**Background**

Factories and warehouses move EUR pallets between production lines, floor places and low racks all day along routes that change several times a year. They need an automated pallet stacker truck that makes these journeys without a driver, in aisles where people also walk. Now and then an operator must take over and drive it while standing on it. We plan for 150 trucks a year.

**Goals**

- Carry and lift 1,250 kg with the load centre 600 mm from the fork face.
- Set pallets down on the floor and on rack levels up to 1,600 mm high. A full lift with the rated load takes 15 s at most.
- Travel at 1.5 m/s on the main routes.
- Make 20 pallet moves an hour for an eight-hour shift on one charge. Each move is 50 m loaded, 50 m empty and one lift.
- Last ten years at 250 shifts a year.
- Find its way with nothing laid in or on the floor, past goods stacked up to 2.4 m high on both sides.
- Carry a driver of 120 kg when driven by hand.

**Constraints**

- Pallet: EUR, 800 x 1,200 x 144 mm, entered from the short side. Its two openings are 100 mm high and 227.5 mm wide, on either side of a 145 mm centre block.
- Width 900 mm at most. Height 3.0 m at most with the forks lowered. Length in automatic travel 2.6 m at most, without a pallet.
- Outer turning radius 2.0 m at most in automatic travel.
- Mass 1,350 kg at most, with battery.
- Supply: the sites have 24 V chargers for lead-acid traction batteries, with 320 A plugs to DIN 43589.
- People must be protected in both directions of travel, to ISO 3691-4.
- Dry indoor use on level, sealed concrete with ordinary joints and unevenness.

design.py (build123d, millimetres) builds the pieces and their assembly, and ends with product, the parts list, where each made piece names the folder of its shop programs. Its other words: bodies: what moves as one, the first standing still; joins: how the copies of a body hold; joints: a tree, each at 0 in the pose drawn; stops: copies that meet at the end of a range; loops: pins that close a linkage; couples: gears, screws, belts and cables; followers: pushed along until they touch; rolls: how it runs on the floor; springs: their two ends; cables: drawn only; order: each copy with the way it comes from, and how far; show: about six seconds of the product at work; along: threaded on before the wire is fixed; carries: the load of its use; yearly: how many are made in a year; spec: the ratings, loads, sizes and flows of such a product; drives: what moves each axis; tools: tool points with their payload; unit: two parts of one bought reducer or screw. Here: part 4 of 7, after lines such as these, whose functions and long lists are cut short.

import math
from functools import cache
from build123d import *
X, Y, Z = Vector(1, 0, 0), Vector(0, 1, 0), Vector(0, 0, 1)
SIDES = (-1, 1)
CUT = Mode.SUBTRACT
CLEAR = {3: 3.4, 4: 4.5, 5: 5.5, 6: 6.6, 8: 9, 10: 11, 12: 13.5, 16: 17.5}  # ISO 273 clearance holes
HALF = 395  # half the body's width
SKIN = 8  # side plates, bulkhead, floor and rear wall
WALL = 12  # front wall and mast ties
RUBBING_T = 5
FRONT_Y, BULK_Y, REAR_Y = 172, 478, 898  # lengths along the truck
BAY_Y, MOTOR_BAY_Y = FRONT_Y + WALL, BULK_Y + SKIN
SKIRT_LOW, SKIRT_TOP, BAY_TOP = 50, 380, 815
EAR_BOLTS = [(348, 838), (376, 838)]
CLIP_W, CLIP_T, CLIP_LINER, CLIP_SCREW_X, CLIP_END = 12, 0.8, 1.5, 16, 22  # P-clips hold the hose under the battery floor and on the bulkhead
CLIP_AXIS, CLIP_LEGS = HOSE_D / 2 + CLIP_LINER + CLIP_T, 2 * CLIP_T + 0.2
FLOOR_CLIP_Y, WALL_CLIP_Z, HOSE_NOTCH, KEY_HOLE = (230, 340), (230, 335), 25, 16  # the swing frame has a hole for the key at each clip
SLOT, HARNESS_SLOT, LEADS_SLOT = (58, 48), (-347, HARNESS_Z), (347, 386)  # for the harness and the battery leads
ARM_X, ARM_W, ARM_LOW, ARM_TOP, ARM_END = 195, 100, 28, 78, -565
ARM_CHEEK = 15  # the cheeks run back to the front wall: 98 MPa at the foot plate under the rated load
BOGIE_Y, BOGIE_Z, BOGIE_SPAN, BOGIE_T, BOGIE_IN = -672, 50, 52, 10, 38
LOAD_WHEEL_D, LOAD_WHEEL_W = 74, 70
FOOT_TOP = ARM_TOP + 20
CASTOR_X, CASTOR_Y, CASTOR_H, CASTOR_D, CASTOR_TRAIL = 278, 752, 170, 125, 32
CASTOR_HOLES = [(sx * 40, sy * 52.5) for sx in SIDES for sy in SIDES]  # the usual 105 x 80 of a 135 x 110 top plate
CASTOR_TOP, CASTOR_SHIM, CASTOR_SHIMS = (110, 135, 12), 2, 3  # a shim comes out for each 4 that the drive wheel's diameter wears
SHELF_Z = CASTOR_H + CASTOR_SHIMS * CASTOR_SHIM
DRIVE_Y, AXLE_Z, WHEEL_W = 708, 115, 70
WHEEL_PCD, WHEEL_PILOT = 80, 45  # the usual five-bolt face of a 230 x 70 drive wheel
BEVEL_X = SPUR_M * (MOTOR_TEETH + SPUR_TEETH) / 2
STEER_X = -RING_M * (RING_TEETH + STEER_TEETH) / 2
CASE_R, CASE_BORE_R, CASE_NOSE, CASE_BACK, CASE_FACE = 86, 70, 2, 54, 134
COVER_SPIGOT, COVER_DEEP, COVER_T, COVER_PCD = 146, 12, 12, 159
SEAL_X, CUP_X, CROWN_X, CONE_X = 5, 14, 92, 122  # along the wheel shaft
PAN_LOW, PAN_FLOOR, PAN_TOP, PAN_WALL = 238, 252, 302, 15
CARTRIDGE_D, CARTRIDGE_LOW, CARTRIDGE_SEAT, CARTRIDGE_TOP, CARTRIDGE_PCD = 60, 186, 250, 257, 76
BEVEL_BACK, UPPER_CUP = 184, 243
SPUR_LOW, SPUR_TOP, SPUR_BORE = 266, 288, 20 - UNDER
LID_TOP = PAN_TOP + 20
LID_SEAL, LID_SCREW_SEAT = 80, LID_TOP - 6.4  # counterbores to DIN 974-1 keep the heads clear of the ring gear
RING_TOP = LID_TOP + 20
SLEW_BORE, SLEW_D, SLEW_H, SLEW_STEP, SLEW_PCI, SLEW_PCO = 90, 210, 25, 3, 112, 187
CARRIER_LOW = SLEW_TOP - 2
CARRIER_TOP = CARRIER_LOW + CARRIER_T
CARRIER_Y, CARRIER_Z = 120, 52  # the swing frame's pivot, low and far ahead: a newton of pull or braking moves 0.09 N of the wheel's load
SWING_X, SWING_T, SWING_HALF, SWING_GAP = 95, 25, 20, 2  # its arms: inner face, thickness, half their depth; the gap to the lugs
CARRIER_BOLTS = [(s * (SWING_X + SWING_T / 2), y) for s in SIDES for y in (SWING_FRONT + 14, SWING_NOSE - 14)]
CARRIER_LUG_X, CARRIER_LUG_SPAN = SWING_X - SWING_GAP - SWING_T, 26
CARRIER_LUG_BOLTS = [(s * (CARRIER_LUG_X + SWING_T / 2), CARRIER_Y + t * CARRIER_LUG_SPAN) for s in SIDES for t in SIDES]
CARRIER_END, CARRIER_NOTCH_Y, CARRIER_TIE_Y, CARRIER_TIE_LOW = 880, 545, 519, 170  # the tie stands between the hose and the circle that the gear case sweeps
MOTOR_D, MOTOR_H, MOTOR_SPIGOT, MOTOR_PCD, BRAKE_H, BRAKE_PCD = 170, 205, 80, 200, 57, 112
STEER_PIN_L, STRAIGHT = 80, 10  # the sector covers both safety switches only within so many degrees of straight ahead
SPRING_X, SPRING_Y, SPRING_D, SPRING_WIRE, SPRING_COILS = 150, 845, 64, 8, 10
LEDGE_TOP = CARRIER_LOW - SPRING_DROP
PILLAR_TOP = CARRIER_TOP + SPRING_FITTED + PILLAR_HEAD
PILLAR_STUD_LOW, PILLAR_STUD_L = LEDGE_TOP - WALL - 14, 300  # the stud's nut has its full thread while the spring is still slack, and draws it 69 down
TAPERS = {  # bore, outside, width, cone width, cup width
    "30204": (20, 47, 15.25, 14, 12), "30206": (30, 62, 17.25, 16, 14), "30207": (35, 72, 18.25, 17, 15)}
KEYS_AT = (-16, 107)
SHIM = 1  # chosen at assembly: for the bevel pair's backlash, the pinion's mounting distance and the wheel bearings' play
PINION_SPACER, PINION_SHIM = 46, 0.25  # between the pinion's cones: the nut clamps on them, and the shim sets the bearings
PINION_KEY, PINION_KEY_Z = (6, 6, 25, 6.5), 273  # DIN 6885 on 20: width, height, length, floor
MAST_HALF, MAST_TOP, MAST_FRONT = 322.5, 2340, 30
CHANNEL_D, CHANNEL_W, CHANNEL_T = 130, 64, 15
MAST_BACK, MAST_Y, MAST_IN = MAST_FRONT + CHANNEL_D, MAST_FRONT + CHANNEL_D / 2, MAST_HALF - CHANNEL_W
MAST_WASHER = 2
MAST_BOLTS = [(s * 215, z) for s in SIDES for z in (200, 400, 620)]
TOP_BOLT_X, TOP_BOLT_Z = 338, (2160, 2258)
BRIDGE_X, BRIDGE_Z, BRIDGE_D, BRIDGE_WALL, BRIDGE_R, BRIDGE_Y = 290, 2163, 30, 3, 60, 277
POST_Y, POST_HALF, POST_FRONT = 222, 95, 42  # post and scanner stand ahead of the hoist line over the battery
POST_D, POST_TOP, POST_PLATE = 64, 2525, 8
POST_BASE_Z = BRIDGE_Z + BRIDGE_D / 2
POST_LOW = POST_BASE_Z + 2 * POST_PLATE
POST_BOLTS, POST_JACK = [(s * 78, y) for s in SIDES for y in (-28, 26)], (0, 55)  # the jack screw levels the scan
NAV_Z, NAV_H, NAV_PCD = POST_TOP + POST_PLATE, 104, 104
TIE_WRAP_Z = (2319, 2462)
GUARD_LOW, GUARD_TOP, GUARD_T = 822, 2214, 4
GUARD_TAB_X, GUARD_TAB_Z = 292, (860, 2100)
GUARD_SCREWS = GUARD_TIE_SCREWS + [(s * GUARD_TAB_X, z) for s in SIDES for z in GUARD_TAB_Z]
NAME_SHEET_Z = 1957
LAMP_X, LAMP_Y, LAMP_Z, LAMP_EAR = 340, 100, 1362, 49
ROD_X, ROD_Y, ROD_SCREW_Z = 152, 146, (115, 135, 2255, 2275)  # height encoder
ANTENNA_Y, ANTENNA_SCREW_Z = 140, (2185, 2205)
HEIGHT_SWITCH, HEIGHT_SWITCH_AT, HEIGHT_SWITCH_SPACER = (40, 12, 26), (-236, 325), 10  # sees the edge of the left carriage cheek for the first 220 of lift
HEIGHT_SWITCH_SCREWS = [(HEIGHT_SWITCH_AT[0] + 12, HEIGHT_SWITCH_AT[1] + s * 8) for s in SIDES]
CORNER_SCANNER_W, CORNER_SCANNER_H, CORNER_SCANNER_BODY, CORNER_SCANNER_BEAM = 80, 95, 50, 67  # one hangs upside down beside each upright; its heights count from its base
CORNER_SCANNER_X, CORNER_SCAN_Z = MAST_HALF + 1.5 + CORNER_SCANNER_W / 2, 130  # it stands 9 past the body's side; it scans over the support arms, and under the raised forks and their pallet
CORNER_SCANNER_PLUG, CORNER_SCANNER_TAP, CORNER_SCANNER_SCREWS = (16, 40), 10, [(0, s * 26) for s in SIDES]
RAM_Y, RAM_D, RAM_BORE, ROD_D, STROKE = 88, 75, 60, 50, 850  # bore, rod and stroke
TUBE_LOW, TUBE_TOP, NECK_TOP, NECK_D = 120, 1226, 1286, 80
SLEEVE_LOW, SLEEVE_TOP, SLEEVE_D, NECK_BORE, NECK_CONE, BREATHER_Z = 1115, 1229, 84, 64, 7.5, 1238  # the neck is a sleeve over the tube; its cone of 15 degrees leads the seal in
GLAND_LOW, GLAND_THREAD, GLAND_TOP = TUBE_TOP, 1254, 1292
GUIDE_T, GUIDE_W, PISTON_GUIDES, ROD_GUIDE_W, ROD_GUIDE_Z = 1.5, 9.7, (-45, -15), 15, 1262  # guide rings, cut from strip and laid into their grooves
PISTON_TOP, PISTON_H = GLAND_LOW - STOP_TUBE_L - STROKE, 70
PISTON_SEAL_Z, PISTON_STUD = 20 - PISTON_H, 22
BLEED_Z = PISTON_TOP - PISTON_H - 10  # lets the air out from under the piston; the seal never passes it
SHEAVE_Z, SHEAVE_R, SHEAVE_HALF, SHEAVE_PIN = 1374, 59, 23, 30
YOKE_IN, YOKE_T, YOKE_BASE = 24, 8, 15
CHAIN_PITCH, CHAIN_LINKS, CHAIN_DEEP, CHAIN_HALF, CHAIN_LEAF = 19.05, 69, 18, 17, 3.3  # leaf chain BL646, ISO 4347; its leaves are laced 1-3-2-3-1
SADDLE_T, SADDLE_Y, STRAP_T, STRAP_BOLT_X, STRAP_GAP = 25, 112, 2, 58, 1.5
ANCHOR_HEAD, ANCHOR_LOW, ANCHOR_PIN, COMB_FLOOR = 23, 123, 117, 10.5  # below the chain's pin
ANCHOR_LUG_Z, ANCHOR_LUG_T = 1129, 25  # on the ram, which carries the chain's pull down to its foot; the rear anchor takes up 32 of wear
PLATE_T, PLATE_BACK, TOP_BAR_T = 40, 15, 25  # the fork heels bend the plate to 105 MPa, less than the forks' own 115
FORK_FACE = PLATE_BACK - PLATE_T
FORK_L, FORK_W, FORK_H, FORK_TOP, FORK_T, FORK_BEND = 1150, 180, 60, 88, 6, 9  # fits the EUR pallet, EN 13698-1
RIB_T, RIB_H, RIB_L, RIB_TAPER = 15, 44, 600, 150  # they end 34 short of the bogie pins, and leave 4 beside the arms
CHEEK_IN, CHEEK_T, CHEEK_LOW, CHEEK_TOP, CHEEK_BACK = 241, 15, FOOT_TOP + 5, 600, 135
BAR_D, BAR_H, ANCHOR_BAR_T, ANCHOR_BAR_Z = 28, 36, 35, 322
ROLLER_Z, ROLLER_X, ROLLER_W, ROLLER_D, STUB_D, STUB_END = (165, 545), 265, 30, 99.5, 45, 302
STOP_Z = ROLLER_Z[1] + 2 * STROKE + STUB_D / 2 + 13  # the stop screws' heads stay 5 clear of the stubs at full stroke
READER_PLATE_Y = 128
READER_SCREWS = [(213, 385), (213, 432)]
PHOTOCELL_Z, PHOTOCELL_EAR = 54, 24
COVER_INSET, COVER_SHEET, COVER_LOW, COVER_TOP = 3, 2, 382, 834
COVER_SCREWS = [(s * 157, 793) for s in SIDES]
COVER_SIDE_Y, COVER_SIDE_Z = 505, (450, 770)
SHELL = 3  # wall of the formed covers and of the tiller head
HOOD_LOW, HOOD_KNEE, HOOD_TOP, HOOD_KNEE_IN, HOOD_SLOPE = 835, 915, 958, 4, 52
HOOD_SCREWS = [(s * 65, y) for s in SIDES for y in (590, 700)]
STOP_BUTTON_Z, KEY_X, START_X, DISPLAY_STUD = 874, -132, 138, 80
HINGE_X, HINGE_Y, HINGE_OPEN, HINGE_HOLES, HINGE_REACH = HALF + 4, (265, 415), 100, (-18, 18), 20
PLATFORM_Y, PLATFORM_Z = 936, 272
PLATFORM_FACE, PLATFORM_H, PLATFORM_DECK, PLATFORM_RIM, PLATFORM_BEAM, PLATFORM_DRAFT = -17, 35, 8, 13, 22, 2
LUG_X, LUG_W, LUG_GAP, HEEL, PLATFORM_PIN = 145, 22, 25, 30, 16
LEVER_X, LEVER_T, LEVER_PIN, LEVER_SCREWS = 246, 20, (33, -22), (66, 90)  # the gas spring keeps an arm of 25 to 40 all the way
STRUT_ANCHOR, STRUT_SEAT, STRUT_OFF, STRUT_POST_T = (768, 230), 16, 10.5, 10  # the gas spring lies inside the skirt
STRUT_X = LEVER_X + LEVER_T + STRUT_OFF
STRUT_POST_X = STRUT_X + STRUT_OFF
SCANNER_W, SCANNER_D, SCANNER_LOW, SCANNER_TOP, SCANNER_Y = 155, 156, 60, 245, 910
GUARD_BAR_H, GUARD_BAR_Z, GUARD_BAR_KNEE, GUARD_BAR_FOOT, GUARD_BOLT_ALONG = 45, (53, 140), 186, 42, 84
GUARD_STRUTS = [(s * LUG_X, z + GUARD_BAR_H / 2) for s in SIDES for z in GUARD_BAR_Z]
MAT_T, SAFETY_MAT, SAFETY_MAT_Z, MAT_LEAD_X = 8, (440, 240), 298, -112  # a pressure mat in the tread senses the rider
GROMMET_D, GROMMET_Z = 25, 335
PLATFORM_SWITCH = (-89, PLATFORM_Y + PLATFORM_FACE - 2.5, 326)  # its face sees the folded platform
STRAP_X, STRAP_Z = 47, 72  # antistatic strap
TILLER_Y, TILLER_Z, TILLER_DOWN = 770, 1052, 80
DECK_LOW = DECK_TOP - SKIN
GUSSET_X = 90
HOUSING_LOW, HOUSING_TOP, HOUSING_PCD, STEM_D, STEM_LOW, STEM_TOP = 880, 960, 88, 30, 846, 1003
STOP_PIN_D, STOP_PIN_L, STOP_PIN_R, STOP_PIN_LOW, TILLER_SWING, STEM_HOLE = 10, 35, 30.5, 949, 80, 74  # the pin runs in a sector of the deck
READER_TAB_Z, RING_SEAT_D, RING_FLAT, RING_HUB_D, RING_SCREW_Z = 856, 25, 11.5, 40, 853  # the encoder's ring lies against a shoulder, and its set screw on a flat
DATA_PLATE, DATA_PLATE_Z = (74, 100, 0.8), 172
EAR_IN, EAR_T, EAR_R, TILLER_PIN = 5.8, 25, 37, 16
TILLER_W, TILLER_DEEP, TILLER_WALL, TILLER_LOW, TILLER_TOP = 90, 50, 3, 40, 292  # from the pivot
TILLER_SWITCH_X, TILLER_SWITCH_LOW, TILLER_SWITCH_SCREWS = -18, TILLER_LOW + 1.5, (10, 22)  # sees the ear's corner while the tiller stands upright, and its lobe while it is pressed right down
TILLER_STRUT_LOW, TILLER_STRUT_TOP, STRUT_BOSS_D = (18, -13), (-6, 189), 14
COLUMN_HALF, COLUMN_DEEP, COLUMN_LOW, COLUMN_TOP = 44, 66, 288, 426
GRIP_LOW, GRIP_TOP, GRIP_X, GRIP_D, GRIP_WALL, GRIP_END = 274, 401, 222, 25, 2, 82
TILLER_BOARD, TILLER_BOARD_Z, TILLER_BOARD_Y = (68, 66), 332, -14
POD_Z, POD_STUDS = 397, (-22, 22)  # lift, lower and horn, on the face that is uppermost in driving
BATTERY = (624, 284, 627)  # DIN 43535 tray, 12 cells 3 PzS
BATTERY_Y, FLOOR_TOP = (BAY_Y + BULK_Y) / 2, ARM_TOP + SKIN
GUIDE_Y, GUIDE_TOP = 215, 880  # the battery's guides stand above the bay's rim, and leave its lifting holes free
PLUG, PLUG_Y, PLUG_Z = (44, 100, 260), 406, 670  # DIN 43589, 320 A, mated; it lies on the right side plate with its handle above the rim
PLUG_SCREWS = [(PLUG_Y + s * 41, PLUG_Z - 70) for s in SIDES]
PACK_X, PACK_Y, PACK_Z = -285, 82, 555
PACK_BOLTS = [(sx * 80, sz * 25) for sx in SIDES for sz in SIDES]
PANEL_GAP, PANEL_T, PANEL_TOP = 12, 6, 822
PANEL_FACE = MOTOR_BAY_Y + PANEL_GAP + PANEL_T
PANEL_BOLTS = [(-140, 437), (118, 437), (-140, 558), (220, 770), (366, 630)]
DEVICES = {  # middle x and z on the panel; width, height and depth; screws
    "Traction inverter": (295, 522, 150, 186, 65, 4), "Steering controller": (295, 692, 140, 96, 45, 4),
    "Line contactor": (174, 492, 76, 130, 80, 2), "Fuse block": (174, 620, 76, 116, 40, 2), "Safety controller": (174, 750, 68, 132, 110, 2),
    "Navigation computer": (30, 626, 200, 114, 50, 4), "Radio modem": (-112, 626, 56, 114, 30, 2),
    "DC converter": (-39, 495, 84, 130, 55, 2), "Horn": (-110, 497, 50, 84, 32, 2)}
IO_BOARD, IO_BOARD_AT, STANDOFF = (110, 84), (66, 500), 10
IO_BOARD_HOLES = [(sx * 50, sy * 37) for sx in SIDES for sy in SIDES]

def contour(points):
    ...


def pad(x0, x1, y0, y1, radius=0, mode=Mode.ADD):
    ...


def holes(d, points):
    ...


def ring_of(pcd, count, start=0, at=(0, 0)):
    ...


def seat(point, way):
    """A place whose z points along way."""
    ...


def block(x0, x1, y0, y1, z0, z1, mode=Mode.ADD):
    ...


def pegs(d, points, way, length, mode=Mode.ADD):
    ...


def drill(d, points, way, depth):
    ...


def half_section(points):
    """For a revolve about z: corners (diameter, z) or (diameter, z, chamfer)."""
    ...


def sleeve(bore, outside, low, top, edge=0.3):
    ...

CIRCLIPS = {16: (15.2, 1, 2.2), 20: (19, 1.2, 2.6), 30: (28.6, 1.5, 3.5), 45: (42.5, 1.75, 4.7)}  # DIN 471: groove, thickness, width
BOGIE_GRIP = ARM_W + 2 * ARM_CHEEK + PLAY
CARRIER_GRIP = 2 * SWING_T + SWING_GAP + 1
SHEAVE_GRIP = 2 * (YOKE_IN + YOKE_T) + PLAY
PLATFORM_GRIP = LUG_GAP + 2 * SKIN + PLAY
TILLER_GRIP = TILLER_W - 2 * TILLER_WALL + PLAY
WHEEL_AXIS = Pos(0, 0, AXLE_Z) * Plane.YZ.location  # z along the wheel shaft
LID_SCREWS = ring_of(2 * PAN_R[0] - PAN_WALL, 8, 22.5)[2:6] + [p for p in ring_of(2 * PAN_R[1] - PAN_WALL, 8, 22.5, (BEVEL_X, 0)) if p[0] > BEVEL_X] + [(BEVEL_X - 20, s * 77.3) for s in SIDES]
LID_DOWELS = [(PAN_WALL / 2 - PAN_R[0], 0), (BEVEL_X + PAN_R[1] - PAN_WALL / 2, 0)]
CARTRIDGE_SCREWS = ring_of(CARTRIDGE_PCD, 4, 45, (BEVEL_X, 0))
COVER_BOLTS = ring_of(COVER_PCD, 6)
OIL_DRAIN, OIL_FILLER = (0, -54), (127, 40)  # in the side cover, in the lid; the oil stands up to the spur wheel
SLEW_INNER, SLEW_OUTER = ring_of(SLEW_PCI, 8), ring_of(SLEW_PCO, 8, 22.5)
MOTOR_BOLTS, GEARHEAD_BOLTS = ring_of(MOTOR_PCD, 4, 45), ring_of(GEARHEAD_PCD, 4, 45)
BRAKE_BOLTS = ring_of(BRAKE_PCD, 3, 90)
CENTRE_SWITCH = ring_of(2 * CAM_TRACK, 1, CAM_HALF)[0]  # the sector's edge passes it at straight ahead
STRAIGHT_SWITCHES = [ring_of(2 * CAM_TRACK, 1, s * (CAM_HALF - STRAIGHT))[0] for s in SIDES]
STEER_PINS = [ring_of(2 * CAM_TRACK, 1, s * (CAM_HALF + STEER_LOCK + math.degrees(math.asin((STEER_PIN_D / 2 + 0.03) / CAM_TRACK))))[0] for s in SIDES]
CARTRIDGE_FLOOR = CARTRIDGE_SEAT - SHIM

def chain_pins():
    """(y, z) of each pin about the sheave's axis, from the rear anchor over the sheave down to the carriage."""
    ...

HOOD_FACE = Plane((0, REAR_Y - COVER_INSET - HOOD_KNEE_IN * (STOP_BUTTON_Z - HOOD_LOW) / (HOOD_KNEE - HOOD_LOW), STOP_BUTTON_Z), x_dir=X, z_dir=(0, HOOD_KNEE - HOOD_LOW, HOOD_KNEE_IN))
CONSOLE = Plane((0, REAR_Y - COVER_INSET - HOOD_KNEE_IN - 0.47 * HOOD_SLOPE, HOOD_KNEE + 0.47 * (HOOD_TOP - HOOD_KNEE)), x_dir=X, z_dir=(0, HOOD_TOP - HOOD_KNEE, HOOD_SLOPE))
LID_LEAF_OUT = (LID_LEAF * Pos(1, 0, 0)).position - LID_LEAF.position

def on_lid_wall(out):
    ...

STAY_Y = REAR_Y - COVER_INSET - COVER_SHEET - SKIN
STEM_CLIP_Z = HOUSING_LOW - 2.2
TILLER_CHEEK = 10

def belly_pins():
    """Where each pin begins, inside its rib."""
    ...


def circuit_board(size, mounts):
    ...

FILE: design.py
# ======================================================================== Power and electrics
def make_interface_board():
    return circuit_board(IO_BOARD, IO_BOARD_HOLES)


def device_holes(name):
    _, _, w, h, _, count = DEVICES[name]
    return [(sx * (w / 2 - 8), sz * (h / 2 - 7)) for sx in (SIDES if count == 4 else (0,)) for sz in SIDES]


def make_electric_panel():
    with BuildPart() as panel:
        with BuildSketch(Plane.XZ):
            add(contour([(-154, 423, 8), (378, 423, 8), (378, 747, 8), (234, 747, 8), (234, PANEL_TOP, 8), (136, PANEL_TOP, 8), (136, 690, 6), (-154, 690, 8)]))
            holes(CLEAR[8], PANEL_BOLTS)
            holes(5, [(x + dx, z + dz) for name, (x, z, *_) in DEVICES.items() for dx, dz in device_holes(name)])
            holes(3, [(IO_BOARD_AT[0] + x, IO_BOARD_AT[1] + z) for x, z in IO_BOARD_HOLES])
        extrude(amount=PANEL_T)
    return panel.part


def make_device(name, studs=(), plugs=()):
    """A unit on the electric panel: foot, housing, power studs and signal sockets on its face."""
    _, _, w, h, deep, _ = DEVICES[name]
    with BuildPart() as device:
        with BuildSketch(Plane.XZ):
            RectangleRounded(w, h, 4)
            holes(CLEAR[5], device_holes(name))
        extrude(amount=-6)
        with BuildSketch(Plane.XZ):
            RectangleRounded(w - 4, h - 30, 5)
        extrude(amount=-deep)
        chamfer(device.edges().group_by(Axis.Y)[-1], 2)
        if studs:
            pegs(13, [(x, deep, z) for x, z in studs], Y, 10)
        for x, z in plugs:
            block(x - 9, x + 9, deep, deep + 10, z - 7, z + 7)
    return device.part


def make_battery():
    w, deep, h = BATTERY
    with BuildPart() as battery:
        with BuildSketch():
            RectangleRounded(w, deep, 6)
        extrude(amount=h)
        block(5 - w / 2, w / 2 - 5, 5 - deep / 2, deep / 2 - 5, h - 45, h, CUT)
        drill(30, [(-w / 2, 0, h - 24)], X, w)  # lifting holes
        with Locations((0, 0, h - 40)):
            with GridLocations(202, 68, 3, 4):
                Box(198, 65, 10)  # cell lids
            with Locations((0, 0, 10)):
                with GridLocations(202, 68, 3, 4):
                    Cylinder(15, 12)  # filler caps
                    with Locations((-65, 0), (65, 0)):
                        Cylinder(11, 16)  # posts
                with GridLocations(202, 68, 2, 4):
                    Box(72, 14, 10)  # links
    return battery.part


def make_battery_plug():
    """Its back lies on x = 0. The truck's half is screwed on below; the battery's half is pulled up by its handle."""
    thick, wide, long = PLUG
    with BuildPart() as plug:
        with BuildSketch(Plane.YZ):
            pad(-wide / 2, wide / 2, -long / 2, long / 2 - 20, 6)
            holes(CLEAR[6], [(y - PLUG_Y, z - PLUG_Z) for y, z in PLUG_SCREWS])
        extrude(amount=-13)
        with BuildSketch(Plane.YZ.offset(-9)):
            pad(-wide / 2, wide / 2, long / 2 - 40, long / 2 + 55, 14)
            pad(10 - wide / 2, wide / 2 - 10, long / 2 + 10, long / 2 + 42, 8, CUT)
        extrude(amount=-10)
        for low, top in ((-long / 2, -1), (1, long / 2)):
            block(-thick, -12, -34, 34, low, top)
    return plug.part


def make_power_pack():
    """About the middle of its foot. Motor above, valve block and pump between, tank below."""
    with BuildPart() as pack:
        block(-92, 92, 0, 8, -38, 38)
        block(-62, 62, 8, PACK_Y + 62, -35, 35)
        with Locations((0, PACK_Y, 0)):
            add(Solid.revolve(half_section([(0, -330), (140, -330, 14), (140, -50, 6), (112, -50), (112, 50), (114, 50), (114, 200, 8), (0, 200)]), 360, Axis.Z))
        pegs(36, [(-25, PACK_Y + 62, 0)], Y, 48)  # lowering valve
        pegs(20, [(62, PACK_Y + 30, 0)], X, 22)  # pressure port, G3/8
        block(-26, 26, PACK_Y + 50, PACK_Y + 95, 110, 175)  # pump contactor
        pegs(13, [(s * 14, PACK_Y + 95, 150) for s in SIDES], Y, 10)
        drill(CLEAR[8], [(x, 0, z) for x, z in PACK_BOLTS], Y, 8)
    return pack.part


# ======================================================================== Standard parts
HEADS = {  # across, high, socket
    "ISO4762": {3: (5.5, 3, 2.5), 4: (7, 4, 3), 5: (8.5, 5, 4), 6: (10, 6, 5), 8: (13, 8, 6), 10: (16, 10, 8), 12: (18, 12, 10), 16: (24, 16, 14)},
    "ISO7380": {3: (5.7, 1.65, 2), 4: (7.6, 2.2, 2.5), 5: (9.5, 2.75, 3), 6: (10.5, 3.3, 4), 8: (14, 4.4, 5), 10: (17.5, 5.5, 6)},
    "ISO10642": {10: (22.4, 6.2, 6), 12: (26.88, 7.44, 8)},
    "ISO4017": {8: (13, 5.3, 0), 10: (16, 6.4, 0), 12: (18, 7.5, 0)},
    "TAPPING": {2.9: (5.6, 2.2, 1.6), 4.2: (8, 3.1, 2.2)}}
NUTS = {"ISO4032 M3": (3, 5.5, 2.4), "ISO4032 M5": (5, 8, 4.7), "ISO4032 M8": (8, 13, 6.8), "ISO7040 M5": (5, 8, 4.7), "ISO7040 M8": (8, 13, 6.8), "ISO7040 M10": (10, 16, 8.4), "ISO4032 M16": (16, 24, 14.8), "ISO4035 M16": (16, 24, 8), "ISO4035 M12x1": (12, 18, 6), "ISO4035 M12x1.25": (12, 18, 6),
        "ISO4035 M20x1.5": (20, 30, 10), "ISO4032 M12": (12, 18, 10.8), "ISO7040 M12": (12, 18, 10.8)}
WASHERS = {"ISO7089 M12": (13, 24, 2.5), "ISO7089 M20": (21, 37, 3), "small washer ISO 7092 M12, 13 x 20 x 2": (13, 20, MAST_WASHER), "large washer ISO 7093 M6, 6.4 x 18 x 1.6": (6.4, 18, 1.6), "shaft end washer 6.4 x 28 x 3": (6.4, 28, 3)}


@cache
def make_standard(name):
    """A screw, nut or washer by its standard name."""
    with BuildPart() as part:
        if name in WASHERS:
            revolve(sleeve(*WASHERS[name][:2], 0, WASHERS[name][2], 0.1), Axis.Z)
        elif name in NUTS:
            d, flats, high = NUTS[name]
            with BuildSketch():
                RegularPolygon(flats / 2, 6, major_radius=False)
                Circle(d / 2, mode=CUT)
            extrude(amount=high)
            if name.startswith("ISO7040"):
                revolve(half_section([(d, high), (flats - d / 10, high), (flats - 0.32 * d, high + 0.3 * d), (d, high + 0.3 * d)]), Axis.Z)  # the nylon's collar
        elif name.startswith(("ROD", "ISO4026")):
            d, length = map(float, name.split("M")[1].split("x"))
            revolve(half_section([(0, -length), (d, -length, 0.6), (d, 0), (0, 0)]), Axis.Z)
            if name.startswith("ISO4026"):
                with BuildSketch():
                    RegularPolygon(d / 4, 6, major_radius=False)
                extrude(amount=-0.6 * d, mode=CUT)
        else:
            kind, size = name.split()
            d, length = map(float, size.lstrip("M").split("x"))
            across, high, socket = HEADS[kind][d]
            head = {"ISO4762": [(d, 0), (across, 0), (across, high, d / 10), (0, high)], "ISO10642": [(d, -high), (across, 0), (0, 0)], "ISO4017": [(d, 0), (0, 0)]}.get(
                kind, [(d, 0), (across, 0), (across, 0.15 * high), (0.8 * across, 0.65 * high), (0.45 * across, high), (0, high)])
            revolve(half_section([(0, -length), (d, -length, min(0.6, d / 8)), *head]), Axis.Z)
            with BuildSketch(Plane.XY.offset(0 if kind in ("ISO10642", "ISO4017") else high)):
                RegularPolygon((socket or across) / 2, 6, major_radius=False)
            extrude(amount=-0.55 * high if socket else high, mode=CUT if socket else Mode.ADD)
    return part.part


def make_circlip(d):
    groove, thick, wide = CIRCLIPS[d]
    with BuildPart() as clip:
        with BuildSketch():
            with Locations((0, 0.2 * wide)):
                Circle(groove / 2 + 0.8 * wide)
            pad(-d / 10 - 4, d / 10 + 4, -groove / 2 - wide - 1, 0, 1.5)  # lugs
            Circle(groove / 2, mode=CUT)
            pad(-d / 10, d / 10, -d, 0, mode=CUT)
            holes(1.7, [(s * (d / 10 + 2), 0.8 - groove / 2 - wide) for s in SIDES])
        extrude(amount=thick)
    return clip.part


def make_dowel(d, length):
    with BuildPart() as dowel:
        revolve(half_section([(0, 0), (d, 0, 0.5), (d, length, 0.5), (0, length)]), Axis.Z)
    return dowel.part


def make_diamond_pin():
    """Its upper half is relieved along x, toward the other pin."""
    with BuildPart() as pin:
        revolve(half_section([(0, 0), (6.01, 0, 0.5), (6.01, 9), (6, 10), (6, 20, 0.5), (0, 20)]), Axis.Z)
        with BuildSketch(Plane.XY.offset(10)):
            Circle(4)
            add(contour([(0, -4), (2, 0), (0, 4), (-2, 0)]), mode=CUT)
        extrude(amount=10, mode=CUT)
    return pin.part


def make_standoff():
    with BuildPart() as standoff:
        with BuildSketch():
            RegularPolygon(2.75, 6, major_radius=False)
        extrude(amount=STANDOFF)
        pegs(3, [(0, 0, 0)], -Z, 5)
        drill(3, [(0, 0, STANDOFF)], -Z, 7)
    return standoff.part


# ======================================================================== Where each copy stands
ALONG_X = Plane.YZ.location  # lays a turned piece's z along x
ABOUT, OVER = Rot(0, 0, 180), Rot(0, 180, 0)
DRIVE = Pos(0, DRIVE_Y, 0)
AXLE, BEVEL, MOTOR = DRIVE * WHEEL_AXIS, DRIVE * Pos(BEVEL_X, 0, 0), DRIVE * Pos(0, 0, CARRIER_TOP)
BRAKE, STEERING = MOTOR * Pos(0, 0, MOTOR_H), DRIVE * Pos(STEER_X, 0, 0)
RAM, SHEAVE = Pos(0, RAM_Y, 0), Pos(0, RAM_Y, SHEAVE_Z)
PLATFORM, STEM, TILLER = Pos(0, PLATFORM_Y, PLATFORM_Z), Pos(0, TILLER_Y, 0), Pos(0, TILLER_Y, TILLER_Z)
POST = Pos(0, POST_Y, 0)
BOGIES = [Pos(s * ARM_X, BOGIE_Y, BOGIE_Z) for s in SIDES]
LOAD_AXLES = [Pos(s * ARM_X, BOGIE_Y + t * BOGIE_SPAN, LOAD_WHEEL_D / 2) * ALONG_X for s in SIDES for t in SIDES]
CASTORS = [Pos(s * CASTOR_X, CASTOR_Y, 0) for s in SIDES]
STUBS = [seat((0, MAST_Y, z), X * s) for s in SIDES for z in ROLLER_Z]
PINS = chain_pins()
ANCHORS = [SHEAVE * Pos(0, *PINS[k]) for k in (0, -1)]
HEADINGS = [math.degrees(math.atan2(b[1] - a[1], b[0] - a[0])) % 360 for a, b in zip(PINS, PINS[1:])]
LINKS = [SHEAVE * Pos(0, *pin) * Rot(heading, 0, 0) for pin, heading in zip(PINS, HEADINGS)]
LAMPS = [Plane((s * LAMP_X, LAMP_Y, LAMP_Z), x_dir=Z, z_dir=X * s).location for s in SIDES]
TILLER_BOARD_AT = TILLER * Plane((0, TILLER_BOARD_Y, TILLER_BOARD_Z), x_dir=-X, z_dir=Y).location
IO_PLANE = Plane((IO_BOARD_AT[0], PANEL_FACE, IO_BOARD_AT[1]), x_dir=-X, z_dir=Y).location
CONTROLS = [HOOD_FACE.location, CONSOLE.location * Pos(KEY_X, 0, 0), CONSOLE.location * Pos(START_X, 0, 0)]
PLATFORM_STRUT = (Vector(STRUT_X, *STRUT_ANCHOR), (PLATFORM * Pos(STRUT_X, *LEVER_PIN)).position)
TILLER_STRUT = tuple((TILLER * Pos(0, *p)).position for p in (TILLER_STRUT_TOP, TILLER_STRUT_LOW))
HINGES = [Pos(HINGE_X, y, BAY_TOP) for y in HINGE_Y]
ANCHOR_SEATS = [(RAM_Y + SHEAVE_R, ANCHOR_LUG_Z, ANCHOR_LUG_Z + ANCHOR_LUG_T), (RAM_Y - SHEAVE_R, ANCHOR_BAR_Z, ANCHOR_BAR_Z + ANCHOR_BAR_T)]
SCANNER_AT = Pos(0, SCANNER_Y, 0)
CORNER_SCANNERS = [Pos(0, MAST_Y, CORNER_SCAN_Z + CORNER_SCANNER_BEAM) * turn * Pos(CORNER_SCANNER_X, 0, 0) for turn in (ABOUT, Pos())]
HOSE_CLIPS = [Plane((0, y, ARM_TOP), x_dir=X, z_dir=-Z).location for y in FLOOR_CLIP_Y] + [Plane((0, MOTOR_BAY_Y, z), x_dir=X, z_dir=Y).location for z in WALL_CLIP_Z]
PILLARS = [(s * SPRING_X, SPRING_Y) for s in SIDES]


def pair(x, thick, y=0, z=0):
    """A plate that is built from x = 0 toward +x, on both sides, with its inner face at x."""
    return [Pos(-x - thick, y, z), Pos(x, y, z)]


def facing(points, y, way):
    """Seats at (x, z) on an upright face."""
    return [seat((x, y, z), Y * way) for x, z in points]


def on(place, points, z, way=1):
    return [place * seat((x, y, z), Z * way) for x, y in points]


def toward(a, b):
    return Plane(a, x_dir=X, z_dir=b - a).location


GUARD_SEATS = facing(GUARD_SCREWS, FRONT_Y + GUARD_T, 1)
HOOD_SEATS = on(Pos(), HOOD_SCREWS, HOOD_TOP)
AT = {
    "Front wall": [Pos(0, FRONT_Y, 0)], "Right side plate": [Pos()], "Left side plate": [Pos()], "Bulkhead": [Pos(0, BULK_Y, 0)], "Rear wall": [Pos()],
    "Battery floor": [Pos(0, 0, ARM_TOP)], "Battery stop": [Pos(0, GUIDE_Y, FLOOR_TOP) * turn * Pos(HALF - SKIN - 72, 0, 0) for turn in (ABOUT, Pos())],
    "Rubbing strip": pair(HALF, RUBBING_T), "Support arm": [Pos(s * ARM_X, ARM_END, (ARM_LOW + ARM_TOP) / 2) for s in SIDES],
    "Arm cheek": [Pos(s * ARM_X, 0, 0) * p for s in SIDES for p in pair(ARM_W / 2, ARM_CHEEK)], "Foot plate": [Pos(0, 0, ARM_TOP)],
    "Castor shelf": [Pos(0, 0, SHELF_Z + WALL) * OVER, Pos(0, 0, SHELF_Z)], "Spring ledge": [Pos(0, 0, LEDGE_TOP)], "Carrier lug": pair(CARRIER_LUG_X, SWING_T),
    "Cover strip": pair(HALF - COVER_INSET - COVER_SHEET - SKIN, SKIN), "Lid guide": [Pos(s * (EAR_BOLTS[0][0] + EAR_BOLTS[1][0]) / 2, BAY_Y, EAR_BOLTS[0][1]) for s in SIDES],
    "Platform cheek": [PLATFORM * Pos(s * LUG_X, 0, 0) * p for s in SIDES for p in pair(LUG_GAP / 2, SKIN)], "Platform stop": [PLATFORM * Pos(s * LUG_X, 0, 0) for s in SIDES],
    "Strut post": [Pos(STRUT_POST_X, 0, 0)], "Guard bar": [Pos(0, 0, z) for z in GUARD_BAR_Z], "Scanner bracket": [Pos(0, REAR_Y, 0)],
    "Safety scanner": [SCANNER_AT], "Safety scanner window": [SCANNER_AT * Pos(0, 92, 0)], "Antistatic strap": [Pos(STRAP_X, REAR_Y, 0)], "Grommet": facing([(0, GROMMET_Z)], REAR_Y, 1),
    "Guard strut": facing(GUARD_STRUTS, REAR_Y, 1), "Hose clip": HOSE_CLIPS, "Hose clip liner": HOSE_CLIPS,
    "Front wall grommet": [Pos(HARNESS_SLOT[0], FRONT_Y, HARNESS_SLOT[1])], "Bulkhead grommet": [Pos(x, BULK_Y, z) for x, z in (HARNESS_SLOT, LEADS_SLOT)],

    "Bogie plate": [b * turn * Pos(BOGIE_IN, 0, 0) for b in BOGIES for turn in (ABOUT, Pos())], "Bogie bush": [b * seat((s * (BOGIE_IN + BOGIE_T), 0, 0), X * s) for b in BOGIES for s in SIDES],
    "Bogie pin": [b * seat((-s * (ARM_W / 2 + ARM_CHEEK), 0, 0), X * s) for b, s in zip(BOGIES, SIDES)], "Load axle": LOAD_AXLES, "Load wheel": LOAD_AXLES,
    "Load bearing outer ring": (LOAD_BEARINGS := [a * Pos(0, 0, z) for a in LOAD_AXLES for z in (-LOAD_WHEEL_W / 2, LOAD_WHEEL_W / 2 - 14)]), "Load bearing inner ring": LOAD_BEARINGS,
    "Load wheel spacer": [a * Pos(0, 0, z) for a in LOAD_AXLES for z in (-BOGIE_IN, LOAD_WHEEL_W / 2)],
    "Castor shim": [c * Pos(0, 0, CASTOR_H + k * CASTOR_SHIM) for c in CASTORS for k in range(CASTOR_SHIMS)],
    "Castor plate": CASTORS, "Castor fork": CASTORS, "Castor wheel": [c * Pos(0, CASTOR_TRAIL, CASTOR_D / 2) * ALONG_X for c in CASTORS],

    "Gear case": [DRIVE], "Case lid": [DRIVE], "Lid dowel": on(DRIVE, LID_DOWELS[:1], PAN_TOP - 10), "Lid diamond pin": on(DRIVE, LID_DOWELS[1:], PAN_TOP - 10),
    "Side cover": [AXLE], "Side cover O-ring": [AXLE * Pos(0, 0, CASE_FACE - COVER_DEEP + 4)],
    "Oil plug": on(AXLE, [OIL_DRAIN], CASE_FACE + COVER_T), "Case breather": on(DRIVE, [OIL_FILLER], LID_TOP),
    "Wheel shaft": [AXLE], "Wheel shaft key": [AXLE * Pos(0, 0, z) for z in KEYS_AT], "Wheel hub": [AXLE], "Drive wheel": [AXLE],
    "Wheel shaft seal": [AXLE * Pos(0, 0, SEAL_X)], "Wheel bearing cup": [AXLE * Pos(0, 0, CUP_X)], "Wheel bearing cone": [AXLE * Pos(0, 0, CUP_X)],
    "Cover bearing cup": (COVER_BEARING := [AXLE * Pos(0, 0, CONE_X + TAPERS["30206"][2]) * OVER]), "Cover bearing cone": COVER_BEARING,
    "Mesh shim": [AXLE * Pos(0, 0, CUP_X + TAPERS["30207"][2])], "Play shim": [AXLE * Pos(0, 0, CONE_X - SHIM)],
    "Crown wheel": [AXLE], "Bevel pinion": [BEVEL], "Spur wheel key": [BEVEL * Pos(0, 0, PINION_KEY_Z)], "Bearing cartridge": [BEVEL], "Spur wheel": [BEVEL],
    "Pinion bearing cup": (PINION_BEARINGS := [BEVEL * Pos(0, 0, BEVEL_BACK + TAPERS["30204"][2]) * OVER, BEVEL * Pos(0, 0, UPPER_CUP)]), "Pinion bearing cone": PINION_BEARINGS,
    "Cartridge shim": [BEVEL * Pos(0, 0, CARTRIDGE_FLOOR)], "Pinion spacer": [BEVEL * Pos(0, 0, CONE_TOP := BEVEL_BACK + TAPERS["30204"][3])], "Pinion shim": [BEVEL * Pos(0, 0, CONE_TOP + PINION_SPACER)],
    "Spur wheel nut": [BEVEL * Pos(0, 0, SPUR_TOP)],
    "Lid seal": [DRIVE * Pos(0, 0, LID_TOP - 12)], "Ring gear": [DRIVE], "Slewing inner ring": [DRIVE], "Slewing outer ring": [DRIVE],
    "Drive carrier": [DRIVE], "Steering stop pin": on(DRIVE, STEER_PINS, CARRIER_TOP - STEER_PIN_L), "Carrier arm": pair(SWING_X, SWING_T),
    "Carrier web": [Pos(0, 0, CARRIER_Z - SWING_HALF + 4)], "Carrier tie": [Pos(0, CARRIER_TIE_Y, 0)], "Carrier bush": [seat((s * SWING_X, CARRIER_Y, CARRIER_Z), X * -s) for s in SIDES],
    "Carrier pin": [seat((s * CARRIER_LUG_X, CARRIER_Y, CARRIER_Z), X * s) for s in SIDES],
    "Drive spring": [Pos(x, y, CARRIER_TOP) for x, y in PILLARS], "Spring pillar": [Pos(x, y, LEDGE_TOP) for x, y in PILLARS],
    "Traction motor": [MOTOR], "Traction rotor": [MOTOR], "Motor pinion": [DRIVE], "Brake body": [BRAKE], "Brake disc": [BRAKE],
    "Motor encoder ring": [BRAKE * Pos(0, 0, BRAKE_H)], "Motor encoder reader": [BRAKE * Pos(0, 0, BRAKE_H) * turn for turn in (Pos(), ABOUT)],
    "Steering motor": [STEERING * Pos(0, 0, CARRIER_TOP)], "Steering shaft": [STEERING * Pos(0, 0, CARRIER_TOP) * ABOUT], "Steering pinion": [STEERING * ABOUT], "Steering centre switch": [DRIVE * Pos(*CENTRE_SWITCH)],
    "Steering safety switch": [DRIVE * Pos(*at) for at in STRAIGHT_SWITCHES],

    "Upright": [Pos(-MAST_HALF, MAST_Y, FOOT_TOP), Pos(MAST_HALF, MAST_Y, FOOT_TOP) * ABOUT], "Lower tie": [Pos(0, MAST_BACK, 0)], "Middle tie": [Pos(0, MAST_BACK, 0)],
    "Guard tab": [Pos(s * GUARD_TAB_X, MAST_BACK, z) for s in SIDES for z in GUARD_TAB_Z], "Top lug": [Pos(0, MAST_BACK - 10, 0) * turn for turn in (ABOUT, Pos())],
    "Top plate": [Pos(0, MAST_BACK + WALL / 2, 0) * turn for turn in (ABOUT, Pos())], "Encoder arm": [Pos(0, MAST_BACK, 0)], "Bridge tube": [Pos(0, FRONT_Y, BRIDGE_Z)],
    "Post base": [POST * Pos(0, 0, POST_BASE_Z)], "Post foot": [POST * Pos(0, 0, POST_BASE_Z + POST_PLATE)], "Post": [POST * Pos(0, 0, POST_LOW)],
    "Post gusset": [POST * Pos(0, 0, POST_LOW) * turn for turn in (ABOUT, Pos())], "Scanner flange": [POST * Pos(0, 0, POST_TOP)],
    "Navigation scanner": [POST * Pos(0, 0, NAV_Z)], "Navigation scanner head": [POST * Pos(0, 0, NAV_Z + NAV_H)], "Cable tie": [POST * Pos(0, 0, z) * ABOUT for z in TIE_WRAP_Z],
    "Antenna": [Pos(TOP_BOLT_X, ANTENNA_Y, 0)], "Mast guard": [Pos(0, FRONT_Y, 0)], "Name sheet": [Pos(0, FRONT_Y + GUARD_T, NAME_SHEET_Z)],
    "Lamp bracket": [Pos(s * (LAMP_X - 2.5), 0, 0) for s in SIDES], "Amber lamp": LAMPS, "Height encoder rod": [Pos(ROD_X, ROD_Y, 0)],
    "Height switch": [Pos(HEIGHT_SWITCH_AT[0], MAST_BACK - HEIGHT_SWITCH_SPACER, HEIGHT_SWITCH_AT[1])], "Height switch spacer": facing(HEIGHT_SWITCH_SCREWS, MAST_BACK, -1),
    "Scanner shelf": CORNER_SCANNERS, "Corner safety scanner": CORNER_SCANNERS, "Corner safety scanner window": CORNER_SCANNERS,

    "Ram foot": [RAM], "Ram tube": [RAM * Pos(0, 0, TUBE_LOW)], "Ram neck": [RAM], "Ram gland": [RAM], "Piston seal": [RAM * Pos(0, 0, PISTON_TOP + PISTON_SEAL_Z)],
    "Rod wiper": [RAM * Pos(0, 0, GLAND_TOP - 6)], "Piston rod": [RAM * Pos(0, 0, PISTON_TOP)], "Piston": [RAM * Pos(0, 0, PISTON_TOP)], "Stop tube": [RAM * Pos(0, 0, PISTON_TOP)], "Port elbow": [RAM * Pos(0, 0, ARM_TOP)],
    "Bleed plug": [RAM * seat((RAM_D / 2, 0, BLEED_Z), X)], "Ram breather": [RAM * seat((NECK_D / 2, 0, BREATHER_Z), X)], "Anchor lug": [RAM * Pos(0, 0, ANCHOR_LUG_Z)],
    "Piston guide ring": [RAM * Pos(0, 0, PISTON_TOP + z) for z in PISTON_GUIDES], "Rod guide ring": [RAM * Pos(0, 0, ROD_GUIDE_Z)], "Anchor pin": [a * seat((-12, 0, -ANCHOR_PIN), X) for a in ANCHORS],
    "Yoke base": [RAM * Pos(0, 0, GLAND_TOP)], "Yoke cheek": [SHEAVE * p for p in pair(YOKE_IN, YOKE_T)], "Sheave": [SHEAVE * ALONG_X], "Sheave bush": [SHEAVE * ALONG_X * Pos(0, 0, -20)],
    "Sheave pin": [SHEAVE * seat((-YOKE_IN - YOKE_T, 0, 0), X)], "Chain anchor": ANCHORS, "Ram saddle": [Pos(0, 0, NECK_TOP - SADDLE_T / 2) * turn for turn in (OVER, Pos())], "Ram strap": [RAM * Pos(0, 0, NECK_TOP - SADDLE_T / 2)],

    "Chain end link": [LINKS[0], LINKS[-1]], "Chain pin link": LINKS[2:-1:2], "Chain inner leaves": [link * Pos(s * CHAIN_HALF / 2, 0, 0) for link in LINKS[1::2] for s in SIDES],

    "Carriage plate": [Pos(0, FORK_FACE, 0)], "Fork": [Pos(s * ARM_X, FORK_FACE, FORK_TOP) for s in SIDES],
    "Fork rib": [Pos(s * ARM_X + (FORK_W / 2 - FORK_T - RIB_T / 2), FORK_FACE, FORK_TOP - FORK_H) for s in SIDES],
    "Left fork rib": [Pos(s * ARM_X - (FORK_W / 2 - FORK_T - RIB_T / 2), FORK_FACE, FORK_TOP - FORK_H) for s in SIDES], "Carriage cheek": pair(CHEEK_IN, CHEEK_T), "Carriage top bar": [Pos(0, PLATE_BACK - TOP_BAR_T, 0)],
    "Heel bar": [Pos(0, PLATE_BACK + BAR_D / 2, CHEEK_LOW + 10 + BAR_H / 2)], "Anchor bar": [Pos(0, PLATE_BACK, ANCHOR_BAR_Z)], "Roller stub": STUBS, "Side pad": STUBS,
    "Side pad shim": [s * Pos(0, 0, STUB_END) for s in STUBS],
    "Mast roller": (ROLLERS := [s * Pos(0, 0, ROLLER_X) for s in STUBS]), "Mast roller inner ring": ROLLERS,
    "Reader plate": [Pos(0, READER_PLATE_Y, 0)], "Height encoder reader": [Pos()], "Pallet photocell": [Pos(0, 0, PHOTOCELL_Z)],

    "Motor cover": [Pos()], "Top cover": [Pos()], "Battery lid": [Pos()], "Lid hinge fixed leaf": HINGES, "Lid hinge moving leaf": HINGES,
    "Emergency stop body": CONTROLS[:1], "Emergency stop head": CONTROLS[:1], "Key switch": CONTROLS[1:2], "Start button": CONTROLS[2:], "Panel nut": [c * Pos(0, 0, -SHELL - 6) for c in CONTROLS], "Display": [CONSOLE.location],

    "Platform": [PLATFORM], "Platform mat": [PLATFORM * Pos(0, PLATFORM_FACE, 0)], "Platform bush": [PLATFORM * Pos(s * LUG_X - 10, 0, 0) * ALONG_X for s in SIDES],
    "Platform pin": [PLATFORM * seat((s * (LUG_X - LUG_GAP / 2 - SKIN), 0, 0), X * s) for s in SIDES], "Strut lever": [PLATFORM * Pos(LEVER_X, 0, 0)],
    "Platform switch": [seat(PLATFORM_SWITCH, Y)], "Safety mat": [PLATFORM * Pos(0, PLATFORM_FACE, SAFETY_MAT_Z)],
    "Gas spring tube": [toward(a, b) for a, b in (PLATFORM_STRUT, TILLER_STRUT)], "Gas spring rod": [toward(b, a) for a, b in (PLATFORM_STRUT, TILLER_STRUT)],
    "Strut eye spacer": (STRUT_SEATS := [seat(eye - X * s * STRUT_OFF, X * s) for eye, s in zip(PLATFORM_STRUT, SIDES)]), "Shoulder screw": [p * Pos(0, 0, STRUT_SEAT) for p in STRUT_SEATS],

    "Support back": [Pos(0, MOTOR_BAY_Y, 0)], "Support gusset": pair(GUSSET_X, SKIN), "Tiller deck": [Pos(0, 0, DECK_LOW)], "Cover stay": [Pos(0, STAY_Y, 0)], "Reader tab": [STEM * Pos(0, 0, READER_TAB_Z)],
    "Tiller housing": [STEM], "Stem bush": [STEM * Pos(0, 0, HOUSING_LOW) * OVER, STEM * Pos(0, 0, HOUSING_TOP)], "Tiller stem": [STEM], "Stem stop pin": [STEM * Pos(0, STOP_PIN_R, STOP_PIN_LOW)],
    "Tiller encoder ring": [STEM * Pos(0, 0, READER_TAB_Z)], "Tiller encoder reader": [STEM * Pos(0, 0, READER_TAB_Z)],
    "Tiller ear": [TILLER * Pos(-EAR_IN - EAR_T, 0, 0)], "Plain tiller ear": [TILLER * Pos(EAR_IN, 0, 0)], "Tiller bush": [TILLER * seat((s * (EAR_IN + EAR_T), 0, 0), X * s) for s in SIDES], "Strut dowel": [seat(TILLER_STRUT[1] - X * 30, X)],
    "Tiller arm": [TILLER], "Tiller cheek": [TILLER * p for p in pair(TILLER_W / 2 - TILLER_WALL - TILLER_CHEEK, TILLER_CHEEK)], "Tiller pin": [TILLER * seat((TILLER_WALL - TILLER_W / 2, 0, 0), X)],
    "Strut spacer": [seat(TILLER_STRUT[0] + X * s * TILLER_W / 2, X * -s) for s in SIDES],
    "Grip bar": [TILLER * Pos(0, 0, GRIP_LOW) * ALONG_X], "Tiller switch": [TILLER * Pos(TILLER_SWITCH_X, TILLER_WALL - TILLER_DEEP / 2, TILLER_SWITCH_LOW)],
    "Upright switch": [TILLER * Pos(-TILLER_SWITCH_X, TILLER_WALL - TILLER_DEEP / 2, TILLER_SWITCH_LOW)], "Data plate": [TILLER * Pos(0, TILLER_DEEP / 2, DATA_PLATE_Z)],
    "Head rear shell": [TILLER], "Head front shell": [TILLER], "Grip": [TILLER * ABOUT, TILLER], "Grip sleeve": [TILLER * seat((0, 0, GRIP_TOP), X * s) for s in SIDES],
    "Thumb throttle": [TILLER * Pos(s * (COLUMN_HALF + GRIP_END) / 2, 0, GRIP_TOP) for s in SIDES],
    "Keypad": [TILLER * Pos(0, COLUMN_DEEP / 2, TILLER_BOARD_Z + 2)], "Belly switch": (BELLY := [TILLER * Pos(0, 0, COLUMN_TOP)]), "Belly switch plunger": BELLY, "Belly button": BELLY, "Tiller board": [TILLER_BOARD_AT],
    "Belly pin": [BELLY[0] * seat(point, X * s) for point, s in zip(belly_pins(), SIDES)], "Lift pod": [POD := TILLER * Plane((0, -COLUMN_DEEP / 2, POD_Z), x_dir=X, z_dir=-Y).location],

    "Electric panel": [Pos(0, PANEL_FACE, 0)], "Panel spacer": facing(PANEL_BOLTS, MOTOR_BAY_Y, 1), **{name: [Pos(x, PANEL_FACE, z)] for name, (x, z, *_) in DEVICES.items()},
    "Board standoff": on(IO_PLANE, IO_BOARD_HOLES, 0), "Interface board": [IO_PLANE * Pos(0, 0, STANDOFF)],
    "Battery": [Pos(0, BATTERY_Y, FLOOR_TOP)], "Battery plug": [Pos(HALF - SKIN, PLUG_Y, PLUG_Z)], "Hydraulic power pack": [Pos(PACK_X, MOTOR_BAY_Y, PACK_Z)],
}
AT["Pin circlip 20"] = [p * Pos(0, 0, BOGIE_GRIP) for p in AT["Bogie pin"]] + [p * Pos(0, 0, CARRIER_GRIP) for p in AT["Carrier pin"]]
AT["Pin circlip 16"] = [p * Pos(0, 0, PLATFORM_GRIP) for p in AT["Platform pin"]] + [AT["Tiller pin"][0] * Pos(0, 0, TILLER_GRIP)]
AT["Pin circlip 30"] = [AT["Sheave pin"][0] * Pos(0, 0, SHEAVE_GRIP), STEM * Pos(0, 0, STEM_CLIP_Z) * OVER]
AT["Roller circlip"] = [p * Pos(0, 0, ROLLER_W + 0.1) for p in ROLLERS]

FASTENERS = {  # standard, seats. Those of bogies, drive unit, mast, ram and tiller are set in medium threadlocker, which also seals the ones that end in the oil
    "Load axle screw": ("ISO10642 M10x25", [a * seat((0, 0, s * (BOGIE_IN + BOGIE_T)), Z * s) for a in LOAD_AXLES for s in SIDES]),
    "Castor bolt": ("ISO4017 M10x45", [p for c in CASTORS for p in on(c, CASTOR_HOLES, SHELF_Z + WALL)]),
    "Castor nut": ("ISO7040 M10", [p for c in CASTORS for p in on(c, CASTOR_HOLES, CASTOR_H - 12, -1)]),
    "Cartridge screw": ("ISO4762 M6x20", on(DRIVE, CARTRIDGE_SCREWS, CARTRIDGE_TOP)),
    "Side cover screw": ("ISO4762 M6x25", on(AXLE, COVER_BOLTS, CASE_FACE + COVER_T)),
    "Case lid screw": ("ISO4762 M6x25", on(DRIVE, LID_SCREWS, LID_SCREW_SEAT)),
    "Hub washer": ("ISO7089 M20", [AXLE * Pos(0, 0, -33) * OVER]),
    "Hub nut": ("ISO4035 M20x1.5", [AXLE * Pos(0, 0, -36) * OVER]),
    "Wheel bolt": ("ISO4017 M10x25", on(AXLE, ring_of(WHEEL_PCD, 5), -32, -1)),
    "Ring gear screw": ("ISO4762 M8x50", on(DRIVE, SLEW_INNER, RING_TOP + SLEW_H - 9)),
    "Slewing screw": ("ISO4762 M8x35", on(DRIVE, SLEW_OUTER, CARRIER_TOP)),
    "Motor screw": ("ISO4762 M8x25", on(MOTOR, MOTOR_BOLTS, 12)),
    "Motor pinion washer": ("ISO7089 M12", [DRIVE * Pos(0, 0, SPUR_LOW - 2) * OVER]),
    "Motor pinion nut": ("ISO4035 M12x1.25", [DRIVE * Pos(0, 0, SPUR_LOW - 2 - WASHERS["ISO7089 M12"][2]) * OVER]),
    "Brake screw": ("ISO4762 M6x70", on(BRAKE, BRAKE_BOLTS, BRAKE_H)),
    "Reader screw": ("ISO4762 M4x20", [p for a in AT["Motor encoder reader"] for p in on(a, [(38, s * 12) for s in SIDES], 12)] + on(STEM, [(38, s * 12) for s in SIDES], READER_TAB_Z + 12)),
    "Gearhead screw": ("ISO4762 M6x25", on(STEERING, GEARHEAD_BOLTS, CARRIER_TOP + 10)),
    "Steering pinion washer": ("shaft end washer 6.4 x 28 x 3", [STEERING * Pos(0, 0, LID_TOP - 1) * OVER]),
    "Steering pinion screw": ("ISO4762 M6x16", [STEERING * Pos(0, 0, LID_TOP - 4) * OVER]),
    "Switch lock nut": ("ISO4035 M12x1", [DRIVE * seat((*at, z), way) for at in (CENTRE_SWITCH, *STRAIGHT_SWITCHES) for z, way in ((CARRIER_TOP, Z), (CARRIER_LOW, -Z))]
                        + [p for y, way in ((REAR_Y, 1), (REAR_Y - SKIN, -1)) for p in facing([PLATFORM_SWITCH[::2]], y, way)]),
    "Pillar stud": (f"ROD M12x{PILLAR_STUD_L}", on(Pos(), PILLARS, PILLAR_STUD_LOW + PILLAR_STUD_L)),
    "Pillar lock nut": ("ISO4032 M12", on(Pos(), PILLARS, LEDGE_TOP - WALL, -1)),
    "Pillar washer": ("ISO7089 M12", on(Pos(), PILLARS, PILLAR_TOP)),
    "Pillar nut": ("ISO7040 M12", on(Pos(), PILLARS, PILLAR_TOP + WASHERS["ISO7089 M12"][2])),
    "Hose clip screw": ("ISO7380 M5x8", [clip * Pos(CLIP_SCREW_X, 0, CLIP_LEGS) for clip in HOSE_CLIPS]),
    "Carrier lug bolt": ("ISO4762 M16x40", on(Pos(), CARRIER_LUG_BOLTS, FOOT_TOP)),
    "Carrier bolt": ("ISO4762 M16x40", on(Pos(), CARRIER_BOLTS, CARRIER_TOP)),
    "Mast washer": ("small washer ISO 7092 M12, 13 x 20 x 2", facing(MAST_BOLTS, MAST_BACK, -1)),
    "Mast bolt": ("ISO4017 M12x25", facing(MAST_BOLTS, MAST_BACK - MAST_WASHER, -1)),
    "Lift stop screw": ("ISO4762 M10x12", [seat((s * (MAST_HALF - CHANNEL_T), MAST_Y, STOP_Z), X * -s) for s in SIDES]),
    "Bridge bolt": ("ISO4017 M10x25", facing([(s * TOP_BOLT_X, z) for s in SIDES for z in TOP_BOLT_Z], FRONT_Y, 1)),
    "Post bolt": ("ISO4762 M8x16", on(POST, POST_BOLTS, POST_LOW)),
    "Post jack screw": ("ISO4762 M8x35", on(POST, [POST_JACK], POST_LOW - POST_PLATE + 35)),
    "Post jack nut": ("ISO4032 M8", on(POST, [POST_JACK], POST_LOW)),
    "Navigation scanner screw": ("ISO4762 M6x20", on(POST, ring_of(NAV_PCD, 4, 45), POST_TOP, -1)),
    "Antenna screw": ("ISO4762 M5x12", facing([(TOP_BOLT_X, z) for z in ANTENNA_SCREW_Z], ANTENNA_Y - 6, -1)),
    "Guard washer": ("large washer ISO 7093 M6, 6.4 x 18 x 1.6", GUARD_SEATS),
    "Guard screw": ("ISO7380 M6x16", [p * Pos(0, 0, 1.6) for p in GUARD_SEATS]),
    "Lamp screw": ("ISO7380 M4x10", [p for lamp in LAMPS for p in on(lamp, [(0, s * LAMP_EAR) for s in SIDES], 4)]),
    "Encoder rod screw": ("ISO4762 M5x30", facing([(ROD_X, z) for z in ROD_SCREW_Z], ROD_Y - 8, -1)),
    "Height switch screw": ("ISO4762 M4x25", facing(HEIGHT_SWITCH_SCREWS, MAST_BACK - HEIGHT_SWITCH_SPACER - HEIGHT_SWITCH[1] + 4.5, -1)),
    "Corner scanner screw": ("ISO4762 M5x16", [p for at in CORNER_SCANNERS for p in on(at, CORNER_SCANNER_SCREWS, SKIN)]),
    "Yoke screw": ("ISO10642 M12x35", [RAM * Pos(0, 0, GLAND_TOP + YOKE_BASE)]),
    "Strap bolt": ("ISO4762 M8x16", facing([(s * STRAP_BOLT_X, NECK_TOP - SADDLE_T / 2) for s in SIDES], SADDLE_Y - STRAP_GAP - STRAP_T, -1)),
    "Anchor nut": ("ISO4032 M16", [Pos(0, y, low) * OVER for y, low, _ in ANCHOR_SEATS]),
    "Anchor lock nut": ("ISO4035 M16", [Pos(0, y, top) for y, _, top in ANCHOR_SEATS]),
    "Height reader screw": ("ISO4762 M5x12", facing(READER_SCREWS, READER_PLATE_Y - 6, -1)),
    "Photocell screw": ("ISO7380 M4x10", facing([(s * PHOTOCELL_EAR, PHOTOCELL_Z) for s in SIDES], PLATE_BACK + 3, 1)),
    "Lid guide screw": ("ISO7380 M6x20", facing([(s * x, z) for s in SIDES for x, z in EAR_BOLTS], FRONT_Y, -1)),
    "Motor cover screw": ("ISO7380 M6x10", facing(COVER_SCREWS, REAR_Y - COVER_INSET, 1) + [seat((s * (HALF - COVER_INSET), COVER_SIDE_Y, z), X * s) for s in SIDES for z in COVER_SIDE_Z]),
    "Top cover washer": ("large washer ISO 7093 M6, 6.4 x 18 x 1.6", HOOD_SEATS),
    "Top cover screw": ("ISO7380 M6x12", [p * Pos(0, 0, 1.6) for p in HOOD_SEATS]),
    "Display nut": ("ISO4032 M5", on(CONSOLE.location, [(s * DISPLAY_STUD, 0) for s in SIDES], -SHELL, -1)),
    "Hinge screw": ("ISO7380 M5x10", [seat((HALF + 2, y + dy, BAY_TOP - HINGE_REACH), X) for y in HINGE_Y for dy in HINGE_HOLES]),
    "Battery lid screw": ("ISO7380 M5x12", [seat(p, LID_LEAF_OUT) for p in on_lid_wall(2)]),
    "Battery lid nut": ("ISO7040 M5", [seat(p, -LID_LEAF_OUT) for p in on_lid_wall(-SHELL)]),
    "Lever screw": ("ISO4762 M8x20", [PLATFORM * p for p in facing([(LEVER_X + LEVER_T / 2, z) for z in LEVER_SCREWS], PLATFORM_FACE - 12, -1)]),
